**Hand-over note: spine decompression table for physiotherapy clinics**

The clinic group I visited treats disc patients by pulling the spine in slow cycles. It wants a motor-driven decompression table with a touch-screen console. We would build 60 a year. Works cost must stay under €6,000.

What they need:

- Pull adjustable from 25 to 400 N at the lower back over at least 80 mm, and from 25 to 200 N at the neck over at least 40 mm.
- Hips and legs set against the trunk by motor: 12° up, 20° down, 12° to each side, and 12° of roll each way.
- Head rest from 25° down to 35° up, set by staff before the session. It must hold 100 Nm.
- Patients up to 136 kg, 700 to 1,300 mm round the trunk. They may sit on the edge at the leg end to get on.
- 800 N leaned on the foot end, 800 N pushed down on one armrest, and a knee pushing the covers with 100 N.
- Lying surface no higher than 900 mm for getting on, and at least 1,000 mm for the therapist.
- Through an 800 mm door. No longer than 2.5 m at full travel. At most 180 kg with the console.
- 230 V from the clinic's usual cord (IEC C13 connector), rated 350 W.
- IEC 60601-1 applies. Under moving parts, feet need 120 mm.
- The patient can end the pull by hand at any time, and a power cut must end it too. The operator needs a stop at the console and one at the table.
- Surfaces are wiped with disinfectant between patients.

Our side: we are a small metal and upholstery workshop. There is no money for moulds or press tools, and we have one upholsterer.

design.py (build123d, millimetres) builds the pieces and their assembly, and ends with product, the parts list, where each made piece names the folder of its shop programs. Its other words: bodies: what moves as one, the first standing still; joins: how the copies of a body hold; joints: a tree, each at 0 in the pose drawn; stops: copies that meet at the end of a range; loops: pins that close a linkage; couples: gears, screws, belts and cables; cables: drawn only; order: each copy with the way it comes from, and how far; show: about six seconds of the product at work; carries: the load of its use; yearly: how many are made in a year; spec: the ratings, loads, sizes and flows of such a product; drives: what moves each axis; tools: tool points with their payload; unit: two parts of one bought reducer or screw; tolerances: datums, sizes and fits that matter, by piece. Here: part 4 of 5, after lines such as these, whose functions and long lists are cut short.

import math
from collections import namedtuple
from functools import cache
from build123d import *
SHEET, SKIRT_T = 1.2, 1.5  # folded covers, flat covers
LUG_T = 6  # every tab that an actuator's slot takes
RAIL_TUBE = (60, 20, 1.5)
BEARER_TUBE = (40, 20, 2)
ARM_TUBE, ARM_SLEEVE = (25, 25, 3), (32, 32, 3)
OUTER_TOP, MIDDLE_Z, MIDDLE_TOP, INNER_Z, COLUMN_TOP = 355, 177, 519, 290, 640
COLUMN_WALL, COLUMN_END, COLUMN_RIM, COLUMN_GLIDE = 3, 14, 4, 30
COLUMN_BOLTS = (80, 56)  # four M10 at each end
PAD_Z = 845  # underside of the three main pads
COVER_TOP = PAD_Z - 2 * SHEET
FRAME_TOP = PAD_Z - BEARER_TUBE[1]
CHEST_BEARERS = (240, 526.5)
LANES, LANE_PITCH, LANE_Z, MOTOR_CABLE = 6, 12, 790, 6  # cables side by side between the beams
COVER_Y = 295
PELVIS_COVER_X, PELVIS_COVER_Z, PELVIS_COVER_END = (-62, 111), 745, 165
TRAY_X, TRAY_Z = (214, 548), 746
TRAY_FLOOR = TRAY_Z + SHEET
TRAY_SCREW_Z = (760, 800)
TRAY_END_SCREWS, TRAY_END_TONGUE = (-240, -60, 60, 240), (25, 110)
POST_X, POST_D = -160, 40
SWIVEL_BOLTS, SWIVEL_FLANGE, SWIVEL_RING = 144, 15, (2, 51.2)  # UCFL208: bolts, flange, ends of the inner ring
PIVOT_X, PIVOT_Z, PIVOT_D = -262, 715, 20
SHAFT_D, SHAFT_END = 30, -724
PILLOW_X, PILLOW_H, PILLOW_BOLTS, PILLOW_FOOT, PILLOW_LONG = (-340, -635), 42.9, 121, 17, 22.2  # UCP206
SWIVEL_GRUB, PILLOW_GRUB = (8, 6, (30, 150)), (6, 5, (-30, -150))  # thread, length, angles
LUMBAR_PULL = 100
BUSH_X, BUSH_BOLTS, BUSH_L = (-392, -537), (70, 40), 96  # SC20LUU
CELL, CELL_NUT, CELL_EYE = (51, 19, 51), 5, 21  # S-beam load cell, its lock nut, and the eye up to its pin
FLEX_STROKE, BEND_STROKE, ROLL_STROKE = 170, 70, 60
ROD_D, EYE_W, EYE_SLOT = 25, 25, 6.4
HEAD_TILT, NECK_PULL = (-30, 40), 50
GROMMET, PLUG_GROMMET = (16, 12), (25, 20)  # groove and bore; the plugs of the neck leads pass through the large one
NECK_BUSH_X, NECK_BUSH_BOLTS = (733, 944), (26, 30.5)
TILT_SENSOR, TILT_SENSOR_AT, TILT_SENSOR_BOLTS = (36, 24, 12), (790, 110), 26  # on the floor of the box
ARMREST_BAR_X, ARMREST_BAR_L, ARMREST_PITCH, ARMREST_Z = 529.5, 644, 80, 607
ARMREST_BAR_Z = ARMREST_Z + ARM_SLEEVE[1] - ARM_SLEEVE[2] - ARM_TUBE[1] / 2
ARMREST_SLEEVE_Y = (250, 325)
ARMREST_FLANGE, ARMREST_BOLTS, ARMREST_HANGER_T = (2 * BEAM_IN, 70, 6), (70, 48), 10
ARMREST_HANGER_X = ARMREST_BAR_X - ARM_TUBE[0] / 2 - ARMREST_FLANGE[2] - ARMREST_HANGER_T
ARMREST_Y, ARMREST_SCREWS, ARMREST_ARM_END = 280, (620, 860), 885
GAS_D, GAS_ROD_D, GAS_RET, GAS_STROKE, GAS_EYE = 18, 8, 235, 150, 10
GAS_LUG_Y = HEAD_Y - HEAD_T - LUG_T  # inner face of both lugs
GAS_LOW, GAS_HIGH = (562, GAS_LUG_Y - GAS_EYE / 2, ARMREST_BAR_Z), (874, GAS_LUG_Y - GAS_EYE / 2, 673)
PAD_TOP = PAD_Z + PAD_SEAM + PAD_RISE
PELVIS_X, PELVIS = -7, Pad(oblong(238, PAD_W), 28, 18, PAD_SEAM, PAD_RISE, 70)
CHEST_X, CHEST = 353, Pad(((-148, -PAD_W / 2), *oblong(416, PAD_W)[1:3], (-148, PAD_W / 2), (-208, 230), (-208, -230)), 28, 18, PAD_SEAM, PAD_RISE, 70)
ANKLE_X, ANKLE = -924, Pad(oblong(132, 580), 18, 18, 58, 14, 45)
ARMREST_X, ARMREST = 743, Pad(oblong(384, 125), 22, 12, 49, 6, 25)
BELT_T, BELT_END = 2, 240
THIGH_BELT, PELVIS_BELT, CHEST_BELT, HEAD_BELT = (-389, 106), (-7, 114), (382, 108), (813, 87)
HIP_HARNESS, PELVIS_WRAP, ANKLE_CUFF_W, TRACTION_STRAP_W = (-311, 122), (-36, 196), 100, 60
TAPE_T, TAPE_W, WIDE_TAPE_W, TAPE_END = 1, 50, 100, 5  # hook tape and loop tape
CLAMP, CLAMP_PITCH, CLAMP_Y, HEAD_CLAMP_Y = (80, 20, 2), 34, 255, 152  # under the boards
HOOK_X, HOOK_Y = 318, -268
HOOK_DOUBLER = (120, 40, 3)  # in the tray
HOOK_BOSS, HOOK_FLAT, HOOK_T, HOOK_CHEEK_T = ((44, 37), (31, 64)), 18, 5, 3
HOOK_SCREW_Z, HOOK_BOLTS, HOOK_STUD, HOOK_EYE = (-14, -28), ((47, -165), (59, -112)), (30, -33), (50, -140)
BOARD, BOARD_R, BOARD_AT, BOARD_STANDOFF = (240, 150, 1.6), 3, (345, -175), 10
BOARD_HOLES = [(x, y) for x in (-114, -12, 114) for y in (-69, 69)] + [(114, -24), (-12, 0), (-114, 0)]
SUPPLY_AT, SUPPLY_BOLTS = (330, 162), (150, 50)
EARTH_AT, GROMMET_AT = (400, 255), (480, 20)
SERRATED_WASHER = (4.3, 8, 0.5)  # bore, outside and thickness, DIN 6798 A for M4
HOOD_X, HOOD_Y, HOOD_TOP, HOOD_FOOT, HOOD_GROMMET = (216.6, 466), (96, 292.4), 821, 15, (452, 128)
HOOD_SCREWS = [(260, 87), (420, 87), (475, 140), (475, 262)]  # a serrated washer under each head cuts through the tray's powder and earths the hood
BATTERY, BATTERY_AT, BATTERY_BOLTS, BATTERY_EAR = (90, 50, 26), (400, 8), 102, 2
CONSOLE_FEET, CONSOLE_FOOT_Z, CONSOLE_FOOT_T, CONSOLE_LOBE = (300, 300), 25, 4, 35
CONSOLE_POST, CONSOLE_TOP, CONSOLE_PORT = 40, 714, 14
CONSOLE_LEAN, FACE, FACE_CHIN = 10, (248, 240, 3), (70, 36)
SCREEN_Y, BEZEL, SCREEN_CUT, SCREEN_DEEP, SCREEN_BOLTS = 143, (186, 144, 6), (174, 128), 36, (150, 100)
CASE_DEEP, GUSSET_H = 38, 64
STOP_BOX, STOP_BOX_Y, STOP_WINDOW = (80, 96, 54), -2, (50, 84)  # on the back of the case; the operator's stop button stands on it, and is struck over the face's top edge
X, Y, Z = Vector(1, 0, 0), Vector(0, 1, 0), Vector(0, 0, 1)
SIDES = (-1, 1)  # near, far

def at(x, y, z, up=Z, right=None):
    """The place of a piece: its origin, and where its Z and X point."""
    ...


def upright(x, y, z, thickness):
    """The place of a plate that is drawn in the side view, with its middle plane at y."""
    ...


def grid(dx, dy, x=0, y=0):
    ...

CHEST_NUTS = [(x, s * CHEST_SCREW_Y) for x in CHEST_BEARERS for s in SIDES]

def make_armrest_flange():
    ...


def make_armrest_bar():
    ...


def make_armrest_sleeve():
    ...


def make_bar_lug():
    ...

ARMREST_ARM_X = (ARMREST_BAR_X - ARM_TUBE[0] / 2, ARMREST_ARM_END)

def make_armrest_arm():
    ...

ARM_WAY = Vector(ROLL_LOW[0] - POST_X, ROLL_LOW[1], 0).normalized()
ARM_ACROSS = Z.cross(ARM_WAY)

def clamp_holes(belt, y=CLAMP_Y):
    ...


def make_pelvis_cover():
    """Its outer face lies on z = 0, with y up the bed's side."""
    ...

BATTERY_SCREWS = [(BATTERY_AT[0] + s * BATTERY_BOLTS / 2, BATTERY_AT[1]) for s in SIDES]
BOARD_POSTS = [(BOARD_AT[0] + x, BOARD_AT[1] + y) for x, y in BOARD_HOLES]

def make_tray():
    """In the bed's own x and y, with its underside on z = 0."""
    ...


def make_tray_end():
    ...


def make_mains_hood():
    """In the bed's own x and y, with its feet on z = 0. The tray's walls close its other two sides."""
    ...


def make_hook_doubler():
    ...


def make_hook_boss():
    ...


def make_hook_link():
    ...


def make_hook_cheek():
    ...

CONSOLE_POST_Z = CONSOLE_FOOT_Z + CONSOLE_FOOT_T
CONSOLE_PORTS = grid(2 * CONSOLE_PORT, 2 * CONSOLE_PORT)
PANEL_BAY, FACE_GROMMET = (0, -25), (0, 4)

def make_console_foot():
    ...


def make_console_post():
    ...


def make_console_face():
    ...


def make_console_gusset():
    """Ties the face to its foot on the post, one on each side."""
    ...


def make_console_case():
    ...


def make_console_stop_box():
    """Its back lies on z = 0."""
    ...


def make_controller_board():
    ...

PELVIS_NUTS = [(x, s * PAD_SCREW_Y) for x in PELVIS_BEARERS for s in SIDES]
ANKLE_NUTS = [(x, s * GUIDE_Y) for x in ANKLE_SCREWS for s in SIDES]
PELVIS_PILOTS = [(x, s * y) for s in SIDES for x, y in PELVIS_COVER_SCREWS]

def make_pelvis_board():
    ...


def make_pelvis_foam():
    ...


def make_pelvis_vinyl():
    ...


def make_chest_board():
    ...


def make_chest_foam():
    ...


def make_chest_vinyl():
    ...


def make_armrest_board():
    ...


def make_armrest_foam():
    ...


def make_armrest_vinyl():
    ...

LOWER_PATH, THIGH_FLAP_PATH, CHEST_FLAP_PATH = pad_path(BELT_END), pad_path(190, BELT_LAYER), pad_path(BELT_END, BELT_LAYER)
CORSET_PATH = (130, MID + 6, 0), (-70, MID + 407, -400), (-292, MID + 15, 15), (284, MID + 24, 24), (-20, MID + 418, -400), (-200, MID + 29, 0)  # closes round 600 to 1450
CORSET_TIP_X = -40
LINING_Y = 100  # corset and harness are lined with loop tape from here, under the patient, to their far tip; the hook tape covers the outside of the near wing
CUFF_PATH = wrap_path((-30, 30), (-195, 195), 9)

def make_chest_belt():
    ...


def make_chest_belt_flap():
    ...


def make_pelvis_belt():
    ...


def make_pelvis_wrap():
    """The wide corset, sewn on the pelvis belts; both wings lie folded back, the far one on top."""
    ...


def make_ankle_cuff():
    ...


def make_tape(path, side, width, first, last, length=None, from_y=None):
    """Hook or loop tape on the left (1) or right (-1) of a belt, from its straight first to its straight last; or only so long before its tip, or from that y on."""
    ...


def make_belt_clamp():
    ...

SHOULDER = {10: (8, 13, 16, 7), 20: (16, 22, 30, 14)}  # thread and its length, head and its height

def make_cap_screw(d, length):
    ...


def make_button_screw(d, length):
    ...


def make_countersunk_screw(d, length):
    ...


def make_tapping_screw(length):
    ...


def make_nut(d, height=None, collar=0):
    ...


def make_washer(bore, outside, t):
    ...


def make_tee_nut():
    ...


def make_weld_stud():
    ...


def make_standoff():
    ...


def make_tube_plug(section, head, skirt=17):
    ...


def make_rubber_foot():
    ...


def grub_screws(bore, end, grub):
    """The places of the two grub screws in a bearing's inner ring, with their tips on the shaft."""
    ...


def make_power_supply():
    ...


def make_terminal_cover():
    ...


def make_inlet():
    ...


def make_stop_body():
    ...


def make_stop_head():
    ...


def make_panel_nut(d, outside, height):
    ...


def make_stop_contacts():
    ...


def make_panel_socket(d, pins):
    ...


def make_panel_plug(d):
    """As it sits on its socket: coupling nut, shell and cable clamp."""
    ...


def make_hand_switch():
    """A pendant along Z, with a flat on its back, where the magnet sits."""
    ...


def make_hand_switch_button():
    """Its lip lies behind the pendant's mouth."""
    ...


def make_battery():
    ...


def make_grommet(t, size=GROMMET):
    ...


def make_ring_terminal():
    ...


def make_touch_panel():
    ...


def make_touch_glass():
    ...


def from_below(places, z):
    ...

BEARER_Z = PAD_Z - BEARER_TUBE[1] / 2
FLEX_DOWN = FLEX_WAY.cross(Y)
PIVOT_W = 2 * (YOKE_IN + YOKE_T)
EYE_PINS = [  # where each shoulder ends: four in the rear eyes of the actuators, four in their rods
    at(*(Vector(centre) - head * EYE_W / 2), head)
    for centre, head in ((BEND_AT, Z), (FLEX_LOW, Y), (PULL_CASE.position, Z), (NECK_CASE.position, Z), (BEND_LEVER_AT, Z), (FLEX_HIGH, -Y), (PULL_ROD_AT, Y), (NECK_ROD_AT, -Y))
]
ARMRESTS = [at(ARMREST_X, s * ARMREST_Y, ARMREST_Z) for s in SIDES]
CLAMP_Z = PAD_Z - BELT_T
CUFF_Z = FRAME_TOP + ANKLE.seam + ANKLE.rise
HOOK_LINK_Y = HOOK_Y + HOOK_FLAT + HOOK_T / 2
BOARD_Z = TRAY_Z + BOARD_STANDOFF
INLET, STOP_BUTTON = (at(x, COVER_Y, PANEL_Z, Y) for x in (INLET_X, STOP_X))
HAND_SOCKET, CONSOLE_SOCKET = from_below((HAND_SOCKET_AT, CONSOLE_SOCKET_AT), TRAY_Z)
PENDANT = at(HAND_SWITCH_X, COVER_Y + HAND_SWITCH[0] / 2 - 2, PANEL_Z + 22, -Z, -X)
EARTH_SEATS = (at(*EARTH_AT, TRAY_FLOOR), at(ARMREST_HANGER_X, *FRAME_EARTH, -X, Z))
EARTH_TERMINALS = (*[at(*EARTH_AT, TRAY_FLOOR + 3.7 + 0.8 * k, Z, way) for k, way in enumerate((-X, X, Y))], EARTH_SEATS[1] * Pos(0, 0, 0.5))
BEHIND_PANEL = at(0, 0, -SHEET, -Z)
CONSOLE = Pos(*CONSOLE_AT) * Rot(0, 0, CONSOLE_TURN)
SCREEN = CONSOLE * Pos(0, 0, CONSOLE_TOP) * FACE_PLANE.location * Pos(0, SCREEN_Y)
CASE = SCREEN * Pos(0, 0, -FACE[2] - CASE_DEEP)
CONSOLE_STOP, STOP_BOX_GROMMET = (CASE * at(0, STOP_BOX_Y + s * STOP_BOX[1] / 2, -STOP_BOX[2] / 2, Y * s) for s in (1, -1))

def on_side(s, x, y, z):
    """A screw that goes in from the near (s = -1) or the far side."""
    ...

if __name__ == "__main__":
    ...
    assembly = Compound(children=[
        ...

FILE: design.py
        *[place * make_button_screw(6, 20) for place in from_below(ANKLE_NUTS, FRAME_TOP - RAIL_TUBE[2])],  # Ankle pad screw
        at(ANKLE_X, 0, CUFF_Z) * make_ankle_cuff(),  # Ankle cuff-1
        at(ANKLE_X, 0, CUFF_Z) * make_tape(CUFF_PATH, -1, TAPE_W, 0, 0),  # Ankle cuff loop tape-1
        at(ANKLE_X, 0, CUFF_Z) * make_tape(CUFF_PATH, 1, TAPE_W, 2, 2),  # Ankle cuff hook tape-1

        at(PELVIS_X, 0, PAD_Z) * make_pelvis_board(),  # Pelvis board-1
        at(PELVIS_X, 0, PAD_Z) * make_pelvis_foam(),  # Pelvis foam-1
        at(PELVIS_X, 0, PAD_Z) * make_pelvis_vinyl(),  # Pelvis vinyl-1
        *[at(x, y, PAD_Z + PELVIS.board) * make_tee_nut() for x, y in PELVIS_NUTS + clamp_holes(PELVIS_BELT)],  # Pelvis tee nut
        *[place * make_button_screw(6, 20) for place in from_below(PELVIS_NUTS, PAD_Z - BEARER_TUBE[2])],  # Pelvis pad screw
        *[at(PELVIS_BELT[0], 0, PAD_Z, Z, -X * s) * make_pelvis_belt() for s in SIDES],  # Pelvis belt
        at(PELVIS_WRAP[0], 0, PAD_TOP + BELT_T) * make_pelvis_wrap(),  # Pelvis wrap-1
        at(PELVIS_WRAP[0] + CORSET_TIP_X, 0, PAD_TOP + BELT_T) * make_tape(CORSET_PATH, 1, TAPE_W, 2, 4, from_y=LINING_Y),  # Pelvis wrap loop tape-1
        at(PELVIS_WRAP[0] + CORSET_TIP_X, 0, PAD_TOP + BELT_T) * make_tape(CORSET_PATH, -1, TAPE_W, 0, 1),  # Pelvis wrap hook tape-1
        *[at(PELVIS_BELT[0], s * CLAMP_Y, CLAMP_Z, -Z) * make_belt_clamp() for s in SIDES],  # Pelvis belt clamp
        *[place * make_button_screw(6, 20) for place in from_below(clamp_holes(PELVIS_BELT), CLAMP_Z - CLAMP[2])],  # Pelvis belt screw
        *[at(sum(PELVIS_COVER_X) / 2, s * COVER_Y, (PELVIS_COVER_Z + COVER_TOP) / 2, -Y * s, X * s) * make_pelvis_cover() for s in SIDES],  # Pelvis cover
        *[place * make_tapping_screw(16) for place in from_below(PELVIS_PILOTS, PAD_Z - SHEET)],  # Pelvis cover screw
        at(CHEST_X, 0, PAD_Z) * make_chest_board(),  # Chest board-1
        at(CHEST_X, 0, PAD_Z) * make_chest_foam(),  # Chest foam-1
        at(CHEST_X, 0, PAD_Z) * make_chest_vinyl(),  # Chest vinyl-1
        *[at(x, y, PAD_Z + CHEST.board) * make_tee_nut() for x, y in CHEST_NUTS + clamp_holes(CHEST_BELT)],  # Chest tee nut
        *[place * make_button_screw(6, 20) for place in from_below(CHEST_NUTS, PAD_Z - BEARER_TUBE[2])],  # Chest pad screw
        at(CHEST_BELT[0], 0, PAD_Z, Z, -X) * make_chest_belt(),  # Chest belt-1
        at(CHEST_BELT[0], 0, PAD_Z) * make_chest_belt_flap(),  # Chest belt flap-1
        at(CHEST_BELT[0], 0, PAD_Z, Z, -X) * make_tape(LOWER_PATH, 1, TAPE_W, 3, 3, 360),  # Chest belt loop tape-1
        at(CHEST_BELT[0], 0, PAD_Z) * make_tape(CHEST_FLAP_PATH, -1, TAPE_W, 3, 3, 360),  # Chest belt hook tape-1
        *[at(CHEST_BELT[0], s * CLAMP_Y, CLAMP_Z, -Z) * make_belt_clamp() for s in SIDES],  # Chest belt clamp
        *[place * make_button_screw(6, 20) for place in from_below(clamp_holes(CHEST_BELT), CLAMP_Z - CLAMP[2])],  # Chest belt screw

        at(ARMREST_BAR_X, 0, ARMREST_BAR_Z, Z, Y) * make_armrest_bar(),  # Armrest bar-1
        at(ARMREST_HANGER_X + ARMREST_HANGER_T, 0, ARMREST_BAR_Z, X) * make_armrest_flange(),  # Armrest flange-1
        *[at(ARMREST_BAR_X, s * sum(ARMREST_SLEEVE_Y) / 2, ARMREST_Z + ARM_SLEEVE[1] / 2, Z, Y) * make_armrest_sleeve() for s in SIDES],  # Armrest sleeve
        *[on_side(s, ARMREST_BAR_X, ARMREST_BAR_L / 2, ARMREST_BAR_Z) * make_tube_plug(ARM_TUBE, 3) for s in SIDES],  # Armrest plug
        upright(GAS_LOW[0], GAS_LUG_Y + LUG_T / 2, GAS_LOW[2], LUG_T) * make_bar_lug(),  # Bar lug-1
        *[at(sum(ARMREST_ARM_X) / 2, s * ARMREST_Y, ARMREST_Z - ARM_TUBE[1] / 2) * make_armrest_arm() for s in SIDES],  # Armrest arm
        *[at(ARMREST_ARM_X[0], y, z, X) * make_cap_screw(8, 16) for y, z in grid(*ARMREST_BOLTS, 0, ARMREST_BAR_Z)],  # Armrest bar screw
        *[place * make_armrest_board() for place in ARMRESTS],  # Armrest board
        *[place * make_armrest_foam() for place in ARMRESTS],  # Armrest foam
        *[place * make_armrest_vinyl() for place in ARMRESTS],  # Armrest vinyl
        *[at(x, s * ARMREST_Y, ARMREST_Z + ARMREST.board) * make_tee_nut() for s in SIDES for x in ARMREST_SCREWS],  # Armrest tee nut
        *[at(x, s * ARMREST_Y, ARMREST_Z - ARM_TUBE[2], -Z) * make_button_screw(6, 12) for s in SIDES for x in ARMREST_SCREWS],  # Armrest screw

        at(0, 0, TRAY_Z) * make_tray(),  # Tray-1
        *[on_side(s, x, COVER_Y, z) * make_button_screw(4, 6) for s in SIDES for x in CHEST_BEARERS for z in TRAY_SCREW_Z],  # Tray screw
        at(TRAY_X[1] - SHEET, 0, TRAY_Z, X) * make_tray_end(),  # Tray end-1
        *[at(TRAY_X[1], y, BEARER_Z, X) * make_tapping_screw(9.5) for y in TRAY_END_SCREWS],  # Tray end screw
        *[at(x, y, TRAY_Z) * make_standoff() for x, y in BOARD_POSTS],  # Board standoff
        at(*BOARD_AT, BOARD_Z) * make_controller_board(),  # Controller board-1
        *[at(x, y, BOARD_Z + BOARD[2]) * make_button_screw(3, 6) for x, y in BOARD_POSTS],  # Board screw
        at(*SUPPLY_AT, TRAY_FLOOR) * make_power_supply(),  # Power supply-1
        at(*SUPPLY_AT, TRAY_FLOOR) * make_terminal_cover(),  # Power supply terminal cover-1
        *[place * make_washer(4.3, 9, 0.8) for place in from_below(grid(*SUPPLY_BOLTS, *SUPPLY_AT), TRAY_Z)],  # Power supply washer
        *[place * make_button_screw(4, 5) for place in from_below(grid(*SUPPLY_BOLTS, *SUPPLY_AT), TRAY_Z - 0.8)],  # Power supply screw
        INLET * make_inlet(),  # Mains inlet-1
        *[INLET * Pos(s * 20, 0, 3) * make_countersunk_screw(3, 10) for s in SIDES],  # Inlet screw
        *[INLET * Pos(s * 20, 0) * BEHIND_PANEL * make_nut(3) for s in SIDES],  # Inlet nut
        at(*EARTH_AT, TRAY_Z, -Z) * make_button_screw(4, 12),  # Earth stud-1
        *[place * make_washer(*SERRATED_WASHER) for place in EARTH_SEATS],  # Earth washer
        *[at(*EARTH_AT, TRAY_FLOOR + z) * make_nut(4) for z in (0.5, 6.1)],  # Earth nut
        *[place * make_ring_terminal() for place in EARTH_TERMINALS],  # Earth terminal
        EARTH_SEATS[1] * Pos(0, 0, 1.3) * make_button_screw(4, 8),  # Frame earth screw-1
        STOP_BUTTON * make_stop_body(),  # Emergency stop body-1
        STOP_BUTTON * make_stop_head(),  # Emergency stop head-1
        STOP_BUTTON * BEHIND_PANEL * make_panel_nut(22, 26, 6),  # Emergency stop nut-1
        STOP_BUTTON * make_stop_contacts(),  # Emergency stop contacts-1
        HAND_SOCKET * make_panel_socket(12, 2),  # Patient switch socket-1
        HAND_SOCKET * BEHIND_PANEL * make_panel_nut(12, 15, 3),  # Patient switch socket nut-1
        HAND_SOCKET * make_panel_plug(12),  # Patient switch plug-1
        PENDANT * make_hand_switch(),  # Patient switch-1
        PENDANT * make_hand_switch_button(),  # Patient switch button-1
        CONSOLE_SOCKET * make_panel_socket(16, 8),  # Console socket-1
        CONSOLE_SOCKET * BEHIND_PANEL * make_panel_nut(16, 19, 3),  # Console socket nut-1
        CONSOLE_SOCKET * make_panel_plug(16),  # Console plug-1
        at(*GROMMET_AT, TRAY_FLOOR) * make_grommet(SHEET, PLUG_GROMMET),  # Tray grommet-1
        at(0, 0, TRAY_FLOOR) * make_mains_hood(),  # Mains hood-1
        at(*HOOD_GROMMET, HOOD_TOP) * make_grommet(SHEET),  # Hood grommet-1
        *[place * make_washer(*SERRATED_WASHER) for place in from_below(HOOD_SCREWS, TRAY_Z)],  # Hood washer
        *[place * make_button_screw(4, 8) for place in from_below(HOOD_SCREWS, TRAY_Z - SERRATED_WASHER[2])],  # Hood screw
        *[at(x, y, TRAY_FLOOR + SHEET) * make_nut(4) for x, y in HOOD_SCREWS],  # Hood nut
        at(*BATTERY_AT, TRAY_FLOOR) * make_battery(),  # Battery-1
        *[place * make_button_screw(4, 8) for place in from_below(BATTERY_SCREWS, TRAY_Z)],  # Battery screw
        *[at(x, y, TRAY_FLOOR + BATTERY_EAR) * make_nut(4) for x, y in BATTERY_SCREWS],  # Battery nut

        at(HOOK_X, HOOK_Y, TRAY_Z) * make_hook_boss(),  # Hook boss-1
        at(HOOK_X, HOOK_Y, TRAY_FLOOR) * make_hook_doubler(),  # Hook doubler-1
        at(HOOK_X, HOOK_Y, TRAY_FLOOR + HOOK_DOUBLER[2]) * make_cap_screw(8, 16),  # Hook boss screw-1
        upright(HOOK_X, HOOK_LINK_Y, TRAY_Z, HOOK_T) * make_hook_link(),  # Hook link-1
        *[at(HOOK_X, HOOK_LINK_Y + HOOK_T / 2, TRAY_Z + z, Y) * make_cap_screw(5, 12) for z in HOOK_SCREW_Z],  # Hook link screw
        *[upright(HOOK_X, HOOK_LINK_Y + s * (HOOK_T + HOOK_CHEEK_T) / 2, TRAY_Z, HOOK_CHEEK_T) * make_hook_cheek() for s in SIDES],  # Hook cheek
        *[at(HOOK_X + x, HOOK_LINK_Y - HOOK_T / 2 - HOOK_CHEEK_T, TRAY_Z + z, -Y) * make_cap_screw(6, 20) for x, z in HOOK_BOLTS],  # Hook bolt
        at(HOOK_X + HOOK_STUD[0], HOOK_LINK_Y - HOOK_T / 2, TRAY_Z + HOOK_STUD[1], -Y) * make_cap_screw(6, 16),  # Hook stud-1
        *[at(HOOK_X + x, HOOK_LINK_Y + HOOK_T / 2 + HOOK_CHEEK_T * ((x, z) != HOOK_STUD), TRAY_Z + z, Y) * make_nut(6, collar=1.8) for x, z in (*HOOK_BOLTS, HOOK_STUD)],  # Hook nut

        CONSOLE * Pos(0, 0, CONSOLE_FOOT_Z) * make_console_foot(),  # Console foot-1
        *[CONSOLE * place * make_weld_stud() for place in from_below(grid(*CONSOLE_FEET), CONSOLE_FOOT_Z)],  # Console foot stud
        CONSOLE * at(0, 0, CONSOLE_FOOT_Z, -Z) * make_grommet(CONSOLE_FOOT_T),  # Console foot grommet-1
        *[CONSOLE * Pos(x, y, CONSOLE_FOOT_Z) * make_rubber_foot() for x, y in grid(*CONSOLE_FEET)],  # Console rubber foot
        CONSOLE * Pos(0, 0, CONSOLE_POST_Z) * make_console_post(),  # Console post-1
        *[CONSOLE * place * make_cap_screw(6, 20) for place in from_below(CONSOLE_PORTS, CONSOLE_FOOT_Z)],  # Console post screw
        CONSOLE * Pos(0, 0, CONSOLE_TOP) * make_console_face(),  # Console face-1
        *[CONSOLE * at(s * (CONSOLE_POST + FACE[2]) / 2 - FACE[2] / 2, 0, CONSOLE_TOP, X) * make_console_gusset() for s in SIDES],  # Console gusset
        *[CONSOLE * Pos(x, y, CONSOLE_TOP + FACE[2]) * make_button_screw(6, 16) for x, y in CONSOLE_PORTS if y > 0],  # Console face screw
        CONSOLE * Pos(*FACE_GROMMET, CONSOLE_TOP + FACE[2]) * make_grommet(FACE[2]),  # Console face grommet-1
        SCREEN * make_touch_panel(),  # Touch panel-1
        SCREEN * make_touch_glass(),  # Touch panel glass-1
        CASE * make_console_case(),  # Console case-1
        *[CASE * place * make_button_screw(4, 10) for place in from_below(grid(*SCREEN_BOLTS), 0)],  # Console case screw
        CASE * Pos(0, STOP_BOX_Y, -STOP_BOX[2]) * make_console_stop_box(),  # Console stop box-1
        STOP_BOX_GROMMET * make_grommet(SHEET),  # Console grommet-1
        CONSOLE_STOP * make_stop_body(),  # Console stop body-1
        CONSOLE_STOP * make_stop_head(),  # Console stop head-1
        CONSOLE_STOP * BEHIND_PANEL * make_panel_nut(22, 26, 6),  # Console stop nut-1
        CONSOLE_STOP * make_stop_contacts(),  # Console stop contacts-1
    ])


# ---------------------------------------------------------------- The product
STEEL, S355, SHEET_STEEL, SHAFT_STEEL = "mild steel S235", "structural steel S355", "steel DC01", "hardened shaft steel"
LIGHT_SHEET = "aluminium 5052-H32"  # the covers that swing with the leg and head sections
WHITE, GREY, ZINC, BRIGHT = "white paint", "#9a9c9c paint", "zinc steel", "bright steel"
NAVY, BLACK, BEIGE = "#1b2538 plastic", "#1a1a1c plastic", "#b5a57e plastic"
PARTS = []  # (name, copies, entry), body by body
BODIES = {}


def made(name, count, material=STEEL, finish=GREY, folder=None, **more):
    return name, count, {"folder": folder or name.lower().replace(" ", "_"), "material": material, "finish": finish, **more}


def standard(name, count, size, **more):
    return name, count, {"bought": size, "finish": ZINC, **more}


def bought(name, count, what, material, finish, grams, threads=(), **more):
    return name, count, {"bought": what, "material": material, "finish": finish, "grams": grams, **({"threads": list(threads)} if threads else {}), **more}


def threads(d, pitch, places, start, end, male=False):
    return [{"male": male, "d": d, "pitch": pitch, "from": [x, y, start], "to": [x, y, end]} for x, y in places]


def copies(*names):
    """All copies of these pieces; a name with its number stands for that one copy."""
    counts = {name: count for name, count, entry in PARTS}
    return [copy for name in names for copy in ([f"{name}-{k + 1}" for k in range(counts[name])] if name in counts else [name])]


def body(name, *parts, more=()):
    PARTS.extend(parts)
    BODIES[name] = copies(*[part[0] for part in parts], *more)


def upholstery(name, count, tee_nuts=0):
    parts = [made(f"{name} board", count, "plywood", "plywood"), made(f"{name} foam", count, "foam", "#e8dfb8 plastic"), made(f"{name} vinyl", count, "leather", NAVY)]
    return parts + [bought(f"{name} tee nut", tee_nuts, "drive-in T-nut M6, barrel 8, flange 19", "mild steel", ZINC, 4.4, threads(6, 1, [(0, 0)], -10.7, 1.3))] * bool(tee_nuts)


def strap(name, count=1, finish=BLACK):
    return made(name, count, "leather", finish)


def clamps(name, screw, screws=4, count=2):
    return made(f"{name} clamp", count, finish=ZINC, folder="belt_clamp"), standard(f"{name} screw", screws, screw)


def tapes(name, loop, hook, width=TAPE_W):
    return [bought(f"{name} {half} tape", 1, f"sew-on nylon {half} tape {width} wide, cut to {length}", "fabric", BLACK, round(width * length / 3000, 1)) for half, length in (("loop", loop), ("hook", hook))]


def grommet(name, t=SHEET, size=GROMMET):
    return bought(name, 1, f"rubber grommet, groove {size[0]} x {t}, bore {size[1]}", "rubber", "black rubber", round(0.09 * size[0], 1))


def connector(name, d, pins, grams):
    """A GX socket with its nut, and the plug that screws on it."""
    socket = f"GX{d} panel socket, {pins} pins"
    return (
        bought(f"{name} socket", 1, socket, "zinc", "chrome", grams, threads(d, 1, [(0, 0)], 0, -10, male=True) + threads(d, 1, [(0, 0)], 1.5, 7, male=True)),
        bought(f"{name} socket nut", 1, socket, "brass", "chrome", 2, threads(d, 1, [(0, 0)], 0, 3)),
        bought(f"{name} plug", 1, f"GX{d} cable plug, {pins} pins, with cable clamp", "zinc", "chrome", 2 * grams, threads(d, 1, [(0, 0)], 1.5, 7)),
    )


def stop_button(name):
    return (
        bought(f"{name} body", 1, STOP, "pa6", "black plastic", 14, threads(22, 1.5, [(0, 0)], -0.5, -13, male=True)), bought(f"{name} head", 1, STOP, "pa6", "red plastic", 14),
        bought(f"{name} nut", 1, STOP, "pa6", "grey plastic", 4, threads(22, 1.5, [(0, 0)], 0, 6)), bought(f"{name} contacts", 1, STOP, "pa6", "grey plastic", 28),
    )


def pins(number):
    return [f"Eye pin-{number}", f"Eye nut-{number}"]


def shoulder_screw(name, count, d, length, finish, grams):
    thread, long = SHOULDER[d][:2]
    return bought(name, count, f"ground shoulder bolt {d} x {length} with an M{thread} end, 12.9", "alloy steel 12.9", finish, grams, threads(thread, {8: 1.25, 16: 2}[thread], [(0, 0)], -2, -long, male=True))


def grub_threads(bore, end, grub):
    d, length, turns = grub
    return [{"male": False, "d": d, "pitch": {6: 1, 8: 1.25}[d], "from": spot(place.position), "to": spot((place * Pos(0, 0, -length)).position)} for place in grub_screws(bore, end, grub)]


def spot(point):
    return [round(v, 3) for v in point]


COLUMN = "three-stage lifting column actuator with motor, lead screw and chain, 24 V 6 A, 4000 N, 1000 Nm moving, 13 mm/s, stroke 300, with position potentiometer and limit switches"
SWIVEL = "two-bolt flange bearing, 40 bore, cast housing, holes at 144, 29 kN"
PILLOW = "pedestal ball bearing, 30 bore, cast housing, centre height 42.9, holes at 121, 19 kN"
PULL_ACTUATOR = f"electric linear actuator 24 V 2.5 A, 1500 N, 6 mm/s, stroke {LUMBAR_PULL}, 25% duty, self-locking, with position potentiometer and limit switches"
BEND_ACTUATOR = f"electric linear actuator 24 V 2.5 A, 1500 N, 6 mm/s, stroke {BEND_STROKE}, self-locking, with position potentiometer and limit switches"
FLEX_ACTUATOR = f"electric linear actuator 24 V 5 A, 6000 N, 5 mm/s, stroke {FLEX_STROKE}, self-locking, with position potentiometer and limit switches"
ROLL_ACTUATOR = f"electric linear actuator with rod ends 24 V 4 A, 6000 N, 2.5 mm/s, stroke {ROLL_STROKE}, self-locking, with position potentiometer and limit switches"
NECK_ACTUATOR = f"electric linear actuator 24 V 1.5 A, 500 N, 5 mm/s, stroke {NECK_PULL}, 25% duty, self-locking, with position potentiometer and limit switches"
PLUNGER = "index plunger M16x1.5, pin 10, travel 8, with rest position"
GAS_SPRING = f"gas spring {GAS_ROD_D}/{GAS_D}, 300 N, stroke {GAS_STROKE}, {GAS_RET + GAS_STROKE} between its eyes, oil damped"
FOOT = "levelling foot, fixed base M10 x 30, base 30, 250 kg"
SUPPLY = "medical switch-mode power supply 230 V in, 24 V 14.6 A out, 350 W, with fan"
STOP = "latching mushroom emergency stop switch for a 22.3 hole, two break contacts, 6 A"
PENDANT_NAME = "patient's hand switch, one break contact 24 V 1 A, with a holding magnet and a coiled lead that draws out to 2 m"
PANEL = "7 inch touch panel 24 V 6 W, RS-485"
CELL_THREADS = threads(10, 1.5, [(0, 0)], 0, 14.5) + threads(10, 1.5, [(0, 0)], CELL[2], CELL[2] - 14.5)

body(
    "base",
    made("Base end tube", 2, finish=WHITE), made("Base side tube", 2, finish=WHITE), made("Base cross tube", 2, finish=WHITE),
    made("Foot pad", 4, finish=WHITE), made("Deck", 1, SHEET_STEEL, WHITE), made("Plinth", 1, finish=WHITE),
    bought("Tube plug", 4, "tube end plug for tube 60 x 40 x 1-2.5", "polyethylene", "black plastic", 14),
    bought("Foot stud", 4, FOOT, ZINC, ZINC, 22, threads(10, 1.5, [(0, 0)], 0, 30, male=True)),
    bought("Foot base", 4, FOOT, "pa6", "black plastic", 4),
    standard("Plinth washer", 4, "ISO7089 M10"), standard("Plinth screw", 4, "ISO4762 M10x16"), standard("Column foot screw", 4, "ISO10642 M10x40"),
    bought("Column outer tube", 1, COLUMN, "aluminium", WHITE, 1850, threads(10, 1.5, grid(*COLUMN_BOLTS), 0, COLUMN_END)),
    bought("Column outer rim", 1, COLUMN, "acetal", "light grey plastic", 20),
    bought("Column lower rod", 1, COLUMN, "steel", ZINC, 55),
    # the console stands free on the floor, on its cable; it is counted with the base
    made("Console foot", 1, finish=WHITE), made("Console post", 1, "aluminium 6063-T6", "aluminium"),
    made("Console face", 1, SHEET_STEEL, WHITE), made("Console gusset", 2, SHEET_STEEL, WHITE), made("Console case", 1, SHEET_STEEL, WHITE),
    made("Console stop box", 1, SHEET_STEEL, WHITE), *stop_button("Console stop"),
    bought("Console rubber foot", 4, "rubber bumper foot, 38 across, 25 high, with a tapped M6 insert", "rubber", "black rubber", 28, threads(6, 1, [(0, 0)], -2, -14)),
    bought("Console foot stud", 4, "weld stud M6 x 12, ISO 13918 PT, steel 4.8, copper plated", STEEL, "copper plated steel", 2.3, threads(6, 1, [(0, 0)], 2, 12, male=True)),
    standard("Console post screw", 4, "ISO4762 M6x20"),
    standard("Console face screw", 2, "ISO7380 M6x16"), standard("Console case screw", 4, "ISO7380 M4x10"),
    bought("Touch panel", 1, PANEL, "ABS", "black plastic", 480, threads(4, 0.7, grid(*SCREEN_BOLTS), SHEET - FACE[2] - CASE_DEEP, SHEET - FACE[2] - CASE_DEEP + 10)),
    bought("Touch panel glass", 1, PANEL, "glass", "#8fb4c8 plastic", 40),
    grommet("Console grommet"), grommet("Console foot grommet", CONSOLE_FOOT_T), grommet("Console face grommet", FACE[2]),
)
body(
    "middle stage",
    bought("Column middle tube", 1, COLUMN, "aluminium", WHITE, 1780), bought("Column middle rim", 1, COLUMN, "acetal", "light grey plastic", 18),
    bought("Column middle glide", 1, COLUMN, "acetal", "black plastic", 100), bought("Column nut", 1, COLUMN, "bronze", "bronze", 180),
    bought("Column chain", 1, COLUMN, "steel", "blackened steel", 150),
)
body("spindle", bought("Column spindle", 1, COLUMN, "steel", BRIGHT, 490))
body(
    "bed",
    bought("Column inner tube", 1, COLUMN, "aluminium", WHITE, 1590, threads(10, 1.5, grid(*COLUMN_BOLTS), COLUMN_TOP - INNER_Z, COLUMN_TOP - INNER_Z - COLUMN_END)),
    bought("Column inner glide", 1, COLUMN, "acetal", "black plastic", 90), bought("Column upper rod", 1, COLUMN, "steel", ZINC, 65),
    bought("Column motor", 1, COLUMN, "steel and zinc", "black paint", 950), bought("Column limit board", 1, COLUMN, "FR4", "green plastic", 20),
    made("Column plate", 1, finish=WHITE), made("Riser", 2, finish=WHITE), made("Beam", 2, finish=WHITE), made("Nose seat", 1, finish=WHITE),
    made("Pelvis bearer", 2, finish=WHITE), made("Chest bearer", 2, finish=WHITE), made("Screw sleeve", 4, finish=WHITE), made("Bearer tab", 4, finish=WHITE), made("Outrigger", 2, finish=WHITE),
    made("Hinge bar", 1), made("Index bar", 1), made("Hinge plate", 1), made("Index plate", 1), made("Tie bar", 1), made("Low tie bar", 1), made("Bend tab", 1, finish=WHITE), made("Armrest hanger", 1, S355),
    made("Cable comb", 1, finish=WHITE), bought("Cable tie", LANES, "nylon cable tie 2.5 x 100, cut off at its head", "pa6", "black plastic", 0.2),
    made("Top plate", 1), standard("Column head screw", 4, "ISO4762 M10x25"), standard("Top plate screw", 4, "ISO4762 M8x25"), standard("Top plate dowel", 2, "ISO2338 8x24", finish=BRIGHT),
    bought("Post bush", 1, "flanged plain bush 40 x 44 x 14, flange 52, plastic", "filled pa6 with solid lubricant", "dark grey plastic", 7),
    bought("Swivel bearing housing", 1, SWIVEL, "cast iron", GREY, 980), bought("Swivel bearing outer ring", 1, SWIVEL, "bearing steel 100Cr6 with rubber seals", BRIGHT, 341),
    standard("Swivel bearing bolt", 2, "ISO4017 M14x45"), standard("Swivel bearing nut", 2, "ISO7040 M14"),
    shoulder_screw("Hinge shoulder screw", 2, 10, 10, "#4c8a6e paint", 20), standard("Hinge lock nut", 2, "ISO4035 M8"),
    *upholstery("Pelvis", 1, 8), standard("Pelvis pad screw", 4, "ISO7380 M6x20"), strap("Pelvis belt", 2, NAVY), strap("Pelvis wrap"), *tapes("Pelvis wrap", 735, 410), *clamps("Pelvis belt", "ISO7380 M6x20"),
    made("Pelvis cover", 2, SHEET_STEEL, WHITE), standard("Pelvis cover screw", 8, "TAPPING 4.2x16"),
    *upholstery("Chest", 1, 8), standard("Chest pad screw", 4, "ISO7380 M6x20"), strap("Chest belt"), strap("Chest belt flap"), *tapes("Chest belt", 360, 360), *clamps("Chest belt", "ISO7380 M6x20"),
    made("Armrest bar", 1, S355), made("Armrest flange", 1, S355), made("Armrest sleeve", 2, S355), made("Armrest arm", 2, S355), made("Bar lug", 1),
    bought("Armrest plug", 2, "tube end plug for tube 25 x 25 x 2.5-3.5", "polyethylene", "grey plastic", 4), standard("Armrest bar screw", 4, "ISO4762 M8x16"), *upholstery("Armrest", 2, 4), standard("Armrest screw", 4, "ISO7380 M6x12"),
    made("Tray", 1, SHEET_STEEL, WHITE), standard("Tray screw", 8, "ISO7380 M4x6", finish=WHITE), made("Tray end", 1, SHEET_STEEL, WHITE), standard("Tray end screw", 4, "TAPPING 4.2x9.5"),
    standard("Board standoff", len(BOARD_HOLES), "STANDOFF M3x10"), made("Controller board", 1, "FR4", "green plastic"), standard("Board screw", len(BOARD_HOLES), "ISO7380 M3x6"),
    bought("Power supply", 1, SUPPLY, "aluminium", "aluminium", 760, threads(4, 0.7, grid(*SUPPLY_BOLTS), 0, 4)),
    bought("Power supply terminal cover", 1, SUPPLY, "pc", "clear", 3), standard("Power supply washer", 4, "ISO7089 M4"),
    standard("Power supply screw", 4, "ISO7380 M4x5"),  # the supply's case takes 3 mm of screw and no more
    bought("Mains inlet", 1, "IEC appliance inlet with switch and fuse, C14, 10 A, screwed", "pa6", "black plastic", 30),
    standard("Inlet screw", 2, "ISO10642 M3x10"), standard("Inlet nut", 2, "ISO4032 M3"),
    standard("Earth stud", 1, "ISO7380 M4x12"), bought("Earth washer", 2, "serrated lock washer DIN 6798 A, M4", "spring steel", ZINC, 0.1),
    standard("Earth nut", 2, "ISO4032 M4"), bought("Earth terminal", 4, "insulated ring lug, 4.3 eye, for 1.5 mm2", "copper, tinned", "tin", 0.8), standard("Frame earth screw", 1, "ISO7380 M4x8"),
    *stop_button("Emergency stop"), *connector("Patient switch", 12, 2, 6), bought("Patient switch", 1, PENDANT_NAME, "ABS", "light grey plastic", 55), bought("Patient switch button", 1, PENDANT_NAME, "ABS", "red plastic", 2),
    *connector("Console", 16, 8, 9), grommet("Tray grommet", size=PLUG_GROMMET),
    made("Mains hood", 1, SHEET_STEEL, ZINC), grommet("Hood grommet"), bought("Hood washer", len(HOOD_SCREWS), "serrated lock washer DIN 6798 A, M4", "spring steel", ZINC, 0.1),
    standard("Hood screw", len(HOOD_SCREWS), "ISO7380 M4x8"), standard("Hood nut", len(HOOD_SCREWS), "ISO4032 M4"),
    bought("Battery", 1, "NiMH battery pack 19.2 V 0.8 Ah, 16 cells in a flanged case, with thermal fuse and lead", "ABS", "black plastic", 250),
    standard("Battery screw", 2, "ISO7380 M4x8"), standard("Battery nut", 2, "ISO4032 M4"),
    made("Hook boss", 1, "aluminium 6061-T6", WHITE), standard("Hook boss screw", 1, "ISO4762 M8x16"), made("Hook link", 1), standard("Hook link screw", 2, "ISO4762 M5x12"),
    made("Hook doubler", 1, SHEET_STEEL, WHITE), made("Hook cheek", 2), standard("Hook bolt", 2, "ISO4762 M6x20"), standard("Hook stud", 1, "ISO4762 M6x16"), standard("Hook nut", 3, "ISO7040 M6"),
    more=["Gas spring pin-1", "Gas spring nut-1"],
)
PARTS += [shoulder_screw("Eye pin", 8, 10, EYE_W, ZINC, 30), standard("Eye nut", 8, "ISO7040 M8"), shoulder_screw("Gas spring pin", 2, 10, GAS_EYE, ZINC, 20), standard("Gas spring nut", 2, "ISO4035 M8")]
body(
    "yoke",
    made("Post", 1, S355), made("Thrust ring", 1, finish=ZINC), made("Yoke web", 1), made("Yoke cheek", 2), made("Bend lever", 1),
    made("Post spacer", 1), made("Post sleeve", 1), made("Flexion lug", 1), made("Roll arm", 1, S355), made("Arm ear", 2), made("Post collar", 1),
    standard("Post nut", 1, "ISO7040 M24"), standard("Sleeve set screw", 1, "ISO4026 M8x10"),
    bought("Swivel bearing inner ring", 1, SWIVEL, "bearing steel 100Cr6", BRIGHT, 275, grub_threads(POST_D, SWIVEL_RING[1], SWIVEL_GRUB)),
    bought("Swivel bearing grub screw", 2, SWIVEL, "alloy steel", "blackened steel", 2, threads(8, 1.25, [(0, 0)], 0, -6, male=True)),
    shoulder_screw("Pivot pin", 1, PIVOT_D, PIVOT_W, ZINC, 300), standard("Pivot nut", 1, "ISO7040 M16"),
    bought("Lower rod end ball", 1, ROLL_ACTUATOR, "bearing steel", "chrome", 35), standard("Lower rod end bolt", 1, "ISO4762 M10x60"), standard("Lower rod end nut", 1, "ISO7040 M10"),
)
body(
    "cradle",
    made("Cradle hub", 1), made("Cradle shaft", 1, S355), made("Cradle sleeve", 1), made("Cradle lug", 1),
    bought("Pivot bush", 2, "flanged plain bush 20 x 23 x 21.5, flange 30, plastic", "filled pa6 with solid lubricant", "dark grey plastic", 3.8),
    standard("Cradle bolt", 1, "ISO4762 M8x55"), standard("Cradle nut", 1, "ISO7040 M8"),
    bought("Pillow block inner ring", 2, PILLOW, "bearing steel 100Cr6", BRIGHT, 138, grub_threads(SHAFT_D, PILLOW_LONG, PILLOW_GRUB)),
    bought("Pillow block grub screw", 4, PILLOW, "alloy steel", "blackened steel", 1, threads(6, 1, [(0, 0)], 0, -5, male=True)),
)
body(
    "roll frame",
    made("Roll front tube", 1), made("Roll rear tube", 1), made("Spine", 1), made("Bearing seat", 2), made("Support pad", 4), made("Roll ear", 2),
    bought("Roll frame plug", 4, "flat tube end plug for tube 60 x 40 x 1-2.5", "polyethylene", "black plastic", 9),
    bought("Pillow block housing", 2, PILLOW, "cast iron", GREY, 990), bought("Pillow block outer ring", 2, PILLOW, "bearing steel 100Cr6 with rubber seals", BRIGHT, 170),
    bought("Pillow block washer", 4, "heavy washer DIN 7349 for M12, 13 x 30 x 6", "mild steel", ZINC, 27), standard("Pillow block bolt", 4, "ISO4017 M12x35"),
    bought("Lumbar shaft support", 4, "flanged shaft support SHF20, slit, with clamp screw", "aluminium", "aluminium", 45), standard("Lumbar support screw", 8, "ISO4762 M6x16"),
    made("Lumbar shaft", 2, SHAFT_STEEL, BRIGHT),
    bought("Lumbar load cell", 1, "S-beam load cell 200 kg, 2 mV/V, M10", "alloy steel", "nickel", 330, CELL_THREADS),
    standard("Lumbar cell bolt", 1, "ISO4762 M10x16"), standard("Lumbar cell nut", 1, "ISO4035 M10"), made("Lumbar cell eye", 1, finish=ZINC, folder="cell_eye", threads=threads(10, 1.5, [(0, 0)], -17, 0, male=True)),
    bought("Lumbar actuator", 1, PULL_ACTUATOR, "aluminium and zinc", BEIGE, 1350),
    bought("Upper rod end ball", 1, ROLL_ACTUATOR, "bearing steel", "chrome", 35), standard("Upper rod end bolt", 1, "ISO4762 M10x60"), standard("Upper rod end nut", 1, "ISO7040 M10"),
    more=pins(3),
)
body(
    "carriage",
    made("Carriage rail", 2, S355), made("Carriage tube", 2, S355), made("Pull doubler", 1), made("Pull tab", 1), made("Ankle bar", 2, S355), bought("Rail plug", 2, "flat tube end plug for tube 60 x 20 x 1-2.5", "polyethylene", "black plastic", 5),
    bought("Lumbar ball bush", 4, "long linear ball bearing block for a 20 shaft, four M6, 1400 N moving, 2740 N at rest", "aluminium", "aluminium", 500, threads(6, 1, grid(*BUSH_BOLTS), 0, 12)),
    standard("Lumbar bush screw", 16, "ISO4762 M6x12"),
    *upholstery("Leg", 1, 10), standard("Leg pad screw", 4, "ISO7380 M6x20"), strap("Thigh belt"), strap("Thigh belt flap"), *tapes("Thigh belt", 360, 360), *clamps("Thigh belt", "ISO7380 M6x20", 2),
    strap("Hip harness"), *tapes("Hip harness", 970, 425, WIDE_TAPE_W), strap("Traction strap"), *clamps("Traction strap", "ISO7380 M6x20", 2, 1),
    made("Skirt hanger", 4, finish=WHITE), standard("Skirt hanger screw", 8, "TAPPING 4.2x16"), made("Skirt stay", 2, S355, WHITE), standard("Skirt stay screw", 2, "ISO7380 M6x25"),
    made("Skirt", 2, LIGHT_SHEET, WHITE), standard("Skirt screw", 6, "ISO7380 M4x6"),
    bought("Bolster tape", 2, "hook-and-loop tape 100 wide, both halves, cut to 160", "fabric", BLACK, 10), *upholstery("Bolster", 2),
    *upholstery("Ankle", 1, 4), standard("Ankle pad screw", 4, "ISO7380 M6x20"), strap("Ankle cuff"), *tapes("Ankle cuff", 155, 155),
)
body(
    "head frame",
    made("Head cheek", 1), made("Index cheek", 1), made("Index boss", 1), made("Head side", 2), made("Head lug", 1), made("Head cross plate", 2),
    bought("Index plunger body", 1, PLUNGER, ZINC, ZINC, 38, threads(16, 1.5, [(0, 0)], -1, -26, male=True)),
    bought("Hinge bush", 2, "flanged plain bush 10 x 12 x 7, flange 18, plastic", "filled pa6 with solid lubricant", "dark grey plastic", 0.6),
    standard("Tilt stop screw", 4, "ISO7380 M6x16"), standard("Cheek screw", 6, "ISO7380 M6x12"),
    bought("Neck shaft support", 4, "flanged shaft support SHF12, slit, with clamp screw", "aluminium", "aluminium", 20), standard("Neck support screw", 8, "ISO4762 M5x12"),
    made("Neck shaft", 2, SHAFT_STEEL, BRIGHT),
    bought("Neck load cell", 1, "S-beam load cell 50 kg, 2 mV/V, M10", "alloy steel", "nickel", 330, CELL_THREADS),
    standard("Neck cell bolt", 1, "ISO4762 M10x16"), standard("Neck cell nut", 1, "ISO4035 M10"), made("Neck cell eye", 1, finish=ZINC, folder="cell_eye", threads=threads(10, 1.5, [(0, 0)], -17, 0, male=True)),
    bought("Neck actuator", 1, NECK_ACTUATOR, "aluminium and zinc", BEIGE, 1200),
    made("Head box", 1, LIGHT_SHEET, WHITE), standard("Head box screw", 4, "ISO7380 M3x6", finish=WHITE), grommet("Head box grommet", size=PLUG_GROMMET),
    made("Head box end", 1, LIGHT_SHEET, WHITE), standard("Head box end screw", 4, "ISO7380 M3x8", finish=WHITE), standard("Tilt sensor screw", 2, "ISO7380 M3x6"),
    bought("Tilt sensor", 1, "analogue tilt sensor, one axis, 5 V 5 mA, 2 V a g, potted, with lead", "ABS", "black plastic", 16, threads(3, 0.5, [(s * TILT_SENSOR_BOLTS / 2, 0) for s in SIDES], 0, 7)),
    made("Head box lid", 1, LIGHT_SHEET, WHITE), standard("Head box lid screw", 2, "ISO7380 M4x6"),
    more=[*pins(4), "Gas spring pin-2", "Gas spring nut-2"],
)
body(
    "head plate",
    made("Head plate", 1, "phenolic laminate", "black plastic"), made("Head plate nose", 1, "foam", "black rubber"), made("Neck bracket", 1, finish=ZINC), standard("Head plate screw", 18, "ISO10642 M5x25"),
    bought("Neck ball bush", 4, "linear ball bearing block for a 12 shaft, four M5, 410 N", "aluminium", "aluminium", 102, threads(5, 0.8, grid(*NECK_BUSH_BOLTS), 0, 12)),
    *upholstery("Neck roll", 2, 4), standard("Neck roll washer", 4, "ISO7089 M6"), standard("Neck roll screw", 4, "ISO7380 M6x25"), strap("Head belt"), strap("Head belt flap"), *tapes("Head belt", 300, 300), *clamps("Head belt", "ISO7380 M6x16"),
)
body("index pin", bought("Index plunger pin", 1, PLUNGER, "steel pin, blackened, with a pa6 knob", "black plastic", 38))
body("gas spring", bought("Gas spring", 1, GAS_SPRING, "steel", "black paint", 130))
body("gas spring rod", bought("Gas spring rod", 1, GAS_SPRING, "steel", "chrome", 90))
body("bend actuator", bought("Bend actuator", 1, BEND_ACTUATOR, "aluminium and zinc", BEIGE, 1350), more=pins(1))
body("bend rod", bought("Bend actuator rod", 1, BEND_ACTUATOR, "stainless steel", BEIGE, 300), more=pins(5))
body("flexion actuator", bought("Flexion actuator", 1, FLEX_ACTUATOR, "aluminium and zinc", BEIGE, 1490), more=pins(2))
body("flexion rod", bought("Flexion actuator rod", 1, FLEX_ACTUATOR, "stainless steel", BEIGE, 650), more=pins(6))
body("roll actuator", bought("Roll actuator", 1, ROLL_ACTUATOR, "aluminium and zinc", BEIGE, 1350))
body("roll rod", bought("Roll actuator rod", 1, ROLL_ACTUATOR, "stainless steel", BEIGE, 330))
body("lumbar rod", bought("Lumbar actuator rod", 1, PULL_ACTUATOR, "stainless steel", BEIGE, 300), more=pins(7))
body("neck rod", bought("Neck actuator rod", 1, NECK_ACTUATOR, "stainless steel", BEIGE, 180), more=pins(8))


def join(kind, first, second, each=False):
    """Joins between the copies of two pieces: each with each, or in step with one another."""
    a, b = copies(first), copies(second)
    count = max(len(a), len(b))
    pairs = [(p, q) for p in a for q in b] if each else [(a[k * len(a) // count], b[k * len(b) // count]) for k in range(count)]
    return [[p, q, kind] for p, q in pairs]


def welds(*pairs, each=False):
    return [entry for first, second in pairs for entry in join("weld", first, second, each)]


PADS = ("Leg", "Pelvis", "Chest", "Ankle", "Armrest", "Neck roll", "Bolster")
BELTS, WRAPS = ("Thigh belt", "Chest belt", "Head belt"), ("Hip harness", "Pelvis wrap", "Ankle cuff")
JOINS = [
    # Screws into steel go in with medium thread lock, but for the earth screws and the hood's. The lock nuts of the two rod end bolts are run up snug only
    # MIG fillet welds; the deck is stitch welded from below, the hook's doubler spot welded, the stop box TIG welded, and the console's studs are shot on
    *welds(("Base end tube", "Base side tube"), ("Base cross tube", "Base side tube"), ("Pelvis bearer", "Beam"), ("Chest bearer", "Beam"), ("Carriage tube", "Carriage rail"), ("Head cross plate", "Head side"), each=True),
    *welds(("Foot pad", "Base end tube"), ("Deck", "Base end tube"), ("Deck", "Base side tube"), ("Deck", "Base cross tube")),
    *welds(("Riser", "Column plate"), ("Riser", "Beam"), ("Nose seat", "Riser"), ("Bearer tab", "Chest bearer"), ("Outrigger", "Beam"), ("Hinge bar", "Outrigger-1"), ("Index bar", "Outrigger-2")),
    *welds(("Hinge plate", "Hinge bar"), ("Index plate", "Index bar"), ("Tie bar", "Hinge plate"), ("Tie bar", "Index plate"), ("Low tie bar", "Hinge plate"), ("Low tie bar", "Index plate")),
    *welds(("Bend tab", "Beam-2"), ("Armrest hanger", "Beam"), ("Cable comb", "Beam"), ("Screw sleeve", "Chest bearer")),
    *welds(("Armrest flange", "Armrest bar"), ("Armrest sleeve", "Armrest bar"), ("Armrest arm", "Armrest sleeve"), ("Bar lug", "Armrest bar"), ("Head lug", "Head side-2")),
    *welds(("Yoke web", "Post"), ("Yoke cheek", "Yoke web"), ("Bend lever", "Yoke cheek"), ("Bend lever", "Post"), ("Flexion lug", "Post sleeve"), ("Roll arm", "Post sleeve"), ("Arm ear", "Roll arm")),
    *welds(("Cradle shaft", "Cradle hub"), ("Cradle lug", "Cradle sleeve"), ("Spine", "Roll front tube"), ("Spine", "Roll rear tube"), ("Bearing seat", "Spine"), ("Roll ear", "Roll front tube")),
    *welds(*[(f"Support pad-{k + 1}", "Roll front tube" if k > 1 else "Roll rear tube") for k in range(4)], ("Index boss", "Index cheek")),
    *welds(("Pull doubler", "Carriage tube-2"), ("Pull tab", "Pull doubler"), ("Ankle bar", "Carriage rail")),
    *welds(("Hook doubler", "Tray"), ("Console gusset", "Console face"), ("Console stop box", "Console case")), *join("tie", "Cable tie", "Cable comb"),
    *[[f"Tube plug-{k + 1}", f"Base end tube-{k % 2 + 1}", "press"] for k in range(4)],
    *[[f"Roll frame plug-{k + 1}", "Roll rear tube-1" if k % 2 else "Roll front tube-1", "press"] for k in range(4)], *join("press", "Rail plug", "Carriage rail"),
    *join("press", "Armrest plug", "Armrest bar"), *join("press", "Post bush", "Top plate"), *join("magnet", "Patient switch", "Tray"),
    *join("press", "Pivot bush", "Cradle hub"), *join("press", "Hinge bush-1", "Head cheek"), *join("press", "Hinge bush-2", "Index cheek"), *join("press", "Board standoff", "Tray"),
    *join("press", "Top plate dowel", "Top plate"), *join("press", "Top plate dowel", "Nose seat"),
    *join("weld", "Console foot stud", "Console foot"), *join("glue", "Head plate nose", "Head plate"),
    *join("glue", "Touch panel glass", "Touch panel"),  # as it is sold
    # the screws across the slit supports
    *[[f"{end} shaft support-{k + 1}", f"{end} shaft-{k % 2 + 1}", "clamp"] for end in ("Lumbar", "Neck") for k in range(4)],
    *[entry for pad in PADS for skin in ("foam", "vinyl") for entry in join("glue", f"{pad} {skin}", f"{pad} board")],
    # the T-nuts are driven in, and hold by their prongs
    *[entry for pad in PADS[:-1] for entry in join("press", f"{pad} tee nut", f"{pad} board")],
    *join("sew", "Pelvis wrap", "Pelvis belt"), *join("sew", "Hip harness", "Traction strap"), *join("sew", "Ankle cuff", "Ankle vinyl"),
    *[entry for name in BELTS + WRAPS for entry in join("sew", f"{name} loop tape", name) + join("sew", f"{name} hook tape", f"{name} flap" if name in BELTS else name)],
    *join("sew", "Bolster tape", "Leg vinyl"), *join("glue", "Bolster tape", "Bolster board"),
]


def put(names, way=None, travel=40, **more):
    """One step: these pieces come in together from that way."""
    names = [names] if isinstance(names, str) else names
    return {"put": copies(*names), **({"from": [round(v, 4) for v in way], "travel": travel} if way else {}), **more}


def put_sides(name, travel=40, near=None):
    """Two steps: the near copies of a piece come from -Y, the far ones from +Y."""
    all_copies = copies(name)
    near = near or all_copies[: len(all_copies) // 2]
    return [put(near, -Y, travel), put([copy for copy in all_copies if copy not in near], Y, travel)]


def group(name, steps, way=None, travel=100, **more):
    """Built aside, then put in as one."""
    return [{"group": name, "steps": steps}, put(f"@{name}", way, travel, **more)]


def some(name, *numbers):
    return [f"{name}-{k}" for k in numbers]


def pinned(number):
    (pin, nut), way = pins(number), Plane(EYE_PINS[number - 1]).z_dir
    return [put(pin, way), put(nut, -way, 14)]


def covered(pad, k=1, nuts=None):
    """The steps that upholster one pad."""
    nuts = copies(f"{pad} tee nut") if nuts is None else some(f"{pad} tee nut", *nuts)
    return [put(f"{pad} board-{k}"), *[put(nuts, Z, 15)] * bool(nuts), put(f"{pad} foam-{k}", Z, 20), put(f"{pad} vinyl-{k}", Z, 140)]


def bearing(unit, k):
    return [f"{unit} {part}-{k}" for part in ("housing", "outer ring", "inner ring")] + some(f"{unit} grub screw", 2 * k - 1, 2 * k)


def belted(name, way, travel=570):
    """Both halves of a belt, each with its tape sewn on first, and their clamps. The lower half comes from that way."""
    lower, upper = [put(name), put(f"{name} loop tape", Z, 10)], [put(f"{name} flap"), put(f"{name} hook tape", -Z, 10)]
    return [*group(f"sewn {name.lower()}", lower, way, travel), *group(f"sewn {name.lower()} flap", upper, -way, travel), put(f"{name} clamp", -Z, 10)]


def taped(name):
    return [put(name), put(f"{name} loop tape", X, 170), put(f"{name} hook tape", X, 170)]


COLUMN_PARTS = [name for name, count, entry in PARTS if entry.get("bought") == COLUMN]
SCREEN_OUT, SCREEN_UP = Plane(SCREEN).z_dir, Plane(SCREEN).y_dir
ORDER = [
    *group("base frame", [
        put("Base side tube-1"), put("Base cross tube", Y), put("Base side tube-2", Y), put("Base end tube-1", -X), put("Base end tube-2", X),
        put("Foot pad", -Z), put("Deck", Z), *put_sides("Tube plug", 25), put(["Foot stud", "Foot base"], -Z),
    ]),
    *group("column", [put(COLUMN_PARTS), put("Plinth", -Z), put("Column foot screw", -Z)], Z),
    put("Plinth washer", -Z, 75), put("Plinth screw", -Z, 75),
    *group("centre frame", [
        put("Column plate"), put("Riser", Z), put("Nose seat", Z), *put_sides("Beam"), put("Armrest hanger", X), put("Cable comb", Z, 60), put("Bend tab", -Z), *put_sides("Outrigger"), put(["Hinge bar", "Index bar"], -Z),
        put(["Hinge plate", "Index plate"], X), put("Tie bar", Z), put("Low tie bar", X), put(["Pelvis bearer", "Chest bearer"], Z), put("Screw sleeve", -Z), *put_sides("Bearer tab", near=some("Bearer tab", 1, 3)),
    ], Z),
    put("Column head screw", Z, 220),
    put(bearing("Swivel bearing", 1), Z), put("Swivel bearing bolt", Z, 50), put("Swivel bearing nut", -Z), put("Thrust ring", Z),
    *group("yoke", [put("Post"), put("Yoke web", Z, 130), *put_sides("Yoke cheek"), put("Bend lever", Z, 80)], Z, 540),
    *group("nose", [put("Top plate"), put("Post bush", Z)], Z),
    put("Top plate screw", Z), put("Top plate dowel", Z, 30),
    *group("cradle", [
        put("Cradle hub"), put("Cradle shaft", -X), *put_sides("Pivot bush"),
        put(bearing("Pillow block", 1), -X, 420), put(bearing("Pillow block", 2), -X, 120),
        *group("cradle end", [put("Cradle sleeve"), put("Cradle lug", -Z)], -X, 80), put("Cradle bolt", -Y, 60), put("Cradle nut", Y),
    ], -X),
    put("Pivot pin", -Y, 105), put("Pivot nut", Y, 30),
    *group("roll frame", [
        put("Spine"), put("Roll front tube", X), put("Roll rear tube", -X), put("Bearing seat", -Z), put("Roll ear", -Z), put("Support pad", Z), *put_sides("Roll frame plug", 20),
        put("Lumbar shaft support", Z), put(some("Lumbar support screw", 1, 2, 3, 4), X), put(some("Lumbar support screw", 5, 6, 7, 8), -X),
        *group("lumbar drive", [
            put("Lumbar cell eye"), put("Lumbar cell nut", X, 20), put("Lumbar load cell", X, 20), put(["Lumbar actuator", "Lumbar actuator rod"], -X), *pinned(3),
        ], Z, 220),
        put("Lumbar cell bolt", X, 60),
    ], Z),
    put("Pillow block washer", -Z, 150), put("Pillow block bolt", -Z, 150),
    put("Post spacer", -Z, 345),
    *group("post arms", [
        put("Post sleeve"), put("Flexion lug", -X), put("Roll arm", -Z), put("Arm ear", ARM_WAY),
        put(["Roll actuator", "Roll actuator rod", "Lower rod end ball", "Upper rod end ball"], Z), put("Lower rod end bolt", -ARM_ACROSS, 65), put("Lower rod end nut", ARM_ACROSS, 20),
    ], -Z, 195),
    put("Post collar", -Z, 80), put("Post nut", -Z), put("Sleeve set screw", X, 15), put("Upper rod end bolt", -Y, 65), put("Upper rod end nut", Y, 16),
    put(["Flexion actuator", "Flexion actuator rod"], path=[spot(FLEX_DOWN * 30), [0, 200, 0]]), put("Eye pin-2", Y, 60), put("Eye nut-2", path=[[0, -20, 0], spot(FLEX_DOWN * 200)]), *pinned(6),
    *group("carriage", [
        put("Carriage rail-1"), put("Carriage tube", Y), put("Carriage rail-2", Y), put(["Pull doubler", "Ankle bar"], -Z), put("Pull tab", -Z), put("Rail plug", X, 20), put("Lumbar ball bush", -Z), put("Lumbar bush screw", Z),
    ], Z),
    *[put(shaft, path=[[500, 0, 0], [0, 200 * s, 0]]) for shaft, s in zip(copies("Lumbar shaft"), SIDES)], put("Eye pin-7", path=[[0, 70, 0], [-60, 0, 0], [0, 0, 200]]), put("Eye nut-7", path=[[0, -14, 0], [-60, 0, 0], [0, 0, 200]]),
    *group("leg pad", [
        *covered("Leg"), put("Bolster tape", Z), *belted("Thigh belt", -Y),
        *group("harness", [*taped("Hip harness"), put("Traction strap", -X, 130)], -X, 530), put("Traction strap clamp", -Z, 10),
        put(["Skirt stay", "Skirt hanger"], -Z), put(["Thigh belt screw", "Traction strap screw", "Skirt stay screw", "Skirt hanger screw"], -Z, 30),
    ], Z, 260),
    put("Leg pad screw", -Z, 150), *put_sides("Skirt"), *put_sides("Skirt screw"),
    *group("near bolster", covered("Bolster", 1, ()), Z), *group("far bolster", covered("Bolster", 2, ()), Z),
    *group("ankle pad", [*covered("Ankle"), *group("cuff", taped("Ankle cuff"), Z)], Z), put("Ankle pad screw", -Z),
    *group("pelvis pad", [
        *covered("Pelvis"), put("Pelvis belt-1", -Y, 570), put("Pelvis belt-2", Y, 570), put("Pelvis belt clamp", -Z, 10), put("Pelvis belt screw", -Z), *group("corset", taped("Pelvis wrap"), Z),
    ], Z),
    put("Pelvis pad screw", -Z, 150), put(["Bend actuator", "Bend actuator rod"], Y, 200), *pinned(1), *pinned(5), put("Pelvis cover", -Z, 400), put("Pelvis cover screw", -Z, 200),
    put("Tray end", Z, 110), put("Tray end screw", X, 15),
    *group("tray", [
        put("Tray"), put("Hook doubler", Z), put("Board standoff", -Z), put("Tray grommet", Z),
        *group("hook", [put("Hook boss"), put("Hook link", Y), put("Hook link screw", Y), *put_sides("Hook cheek"), put(["Hook bolt", "Hook stud"], -Y), put("Hook nut", Y)], -Z), put("Hook boss screw", Z),
        put("Earth stud", -Z), put("Earth washer-1", Z), put("Earth nut-1", Z), *[put(lug, Z) for lug in some("Earth terminal", 1, 2, 3)], put("Earth nut-2", Z),
        put("Mains inlet", Y), put("Inlet screw", Y), put("Inlet nut", -Y, 15), put(["Patient switch socket", "Console socket"], -Z), put(["Patient switch socket nut", "Console socket nut"], Z, 20),
        put(["Power supply", "Power supply terminal cover"], Z, 110), put("Power supply washer", -Z), put("Power supply screw", -Z), put("Controller board", Z, 110), put("Board screw", Z),
        *group("hood", [put("Mains hood"), put("Hood grommet", Z)], Z, 110), put("Battery", Z, 110), put("Hood washer", -Z), put(["Hood screw", "Battery screw"], -Z), put(["Hood nut", "Battery nut"], Z, 110),
        put(["Emergency stop body", "Emergency stop head"], Y), put("Emergency stop nut", -Y, 20), put("Emergency stop contacts", -Y, 10),
    ], -Z, 270),
    *put_sides("Tray screw"), put("Earth washer-2", -X, 15), put("Earth terminal-4", -X, 15), put("Frame earth screw", -X, 15), put("Cable tie", in_place="tied"),
    put(["Patient switch plug", "Console plug"], -Z, 15), put(["Patient switch", "Patient switch button"], Y),
    *group("chest pad", [*covered("Chest"), *belted("Chest belt", Y), put("Chest belt screw", -Z)], Z),
    put("Chest pad screw", -Z, 150),
    *group("armrests", [
        put("Armrest bar"), put("Armrest flange", -X), put("Bar lug", X), *put_sides("Armrest sleeve", 80), put("Armrest arm", -Z), *put_sides("Armrest plug", 25),
        *group("near armrest", covered("Armrest", 1, (1, 2)), Z), *group("far armrest", covered("Armrest", 2, (3, 4)), Z), put("Armrest screw", -Z),
    ], X),
    put("Armrest bar screw", X, 60),
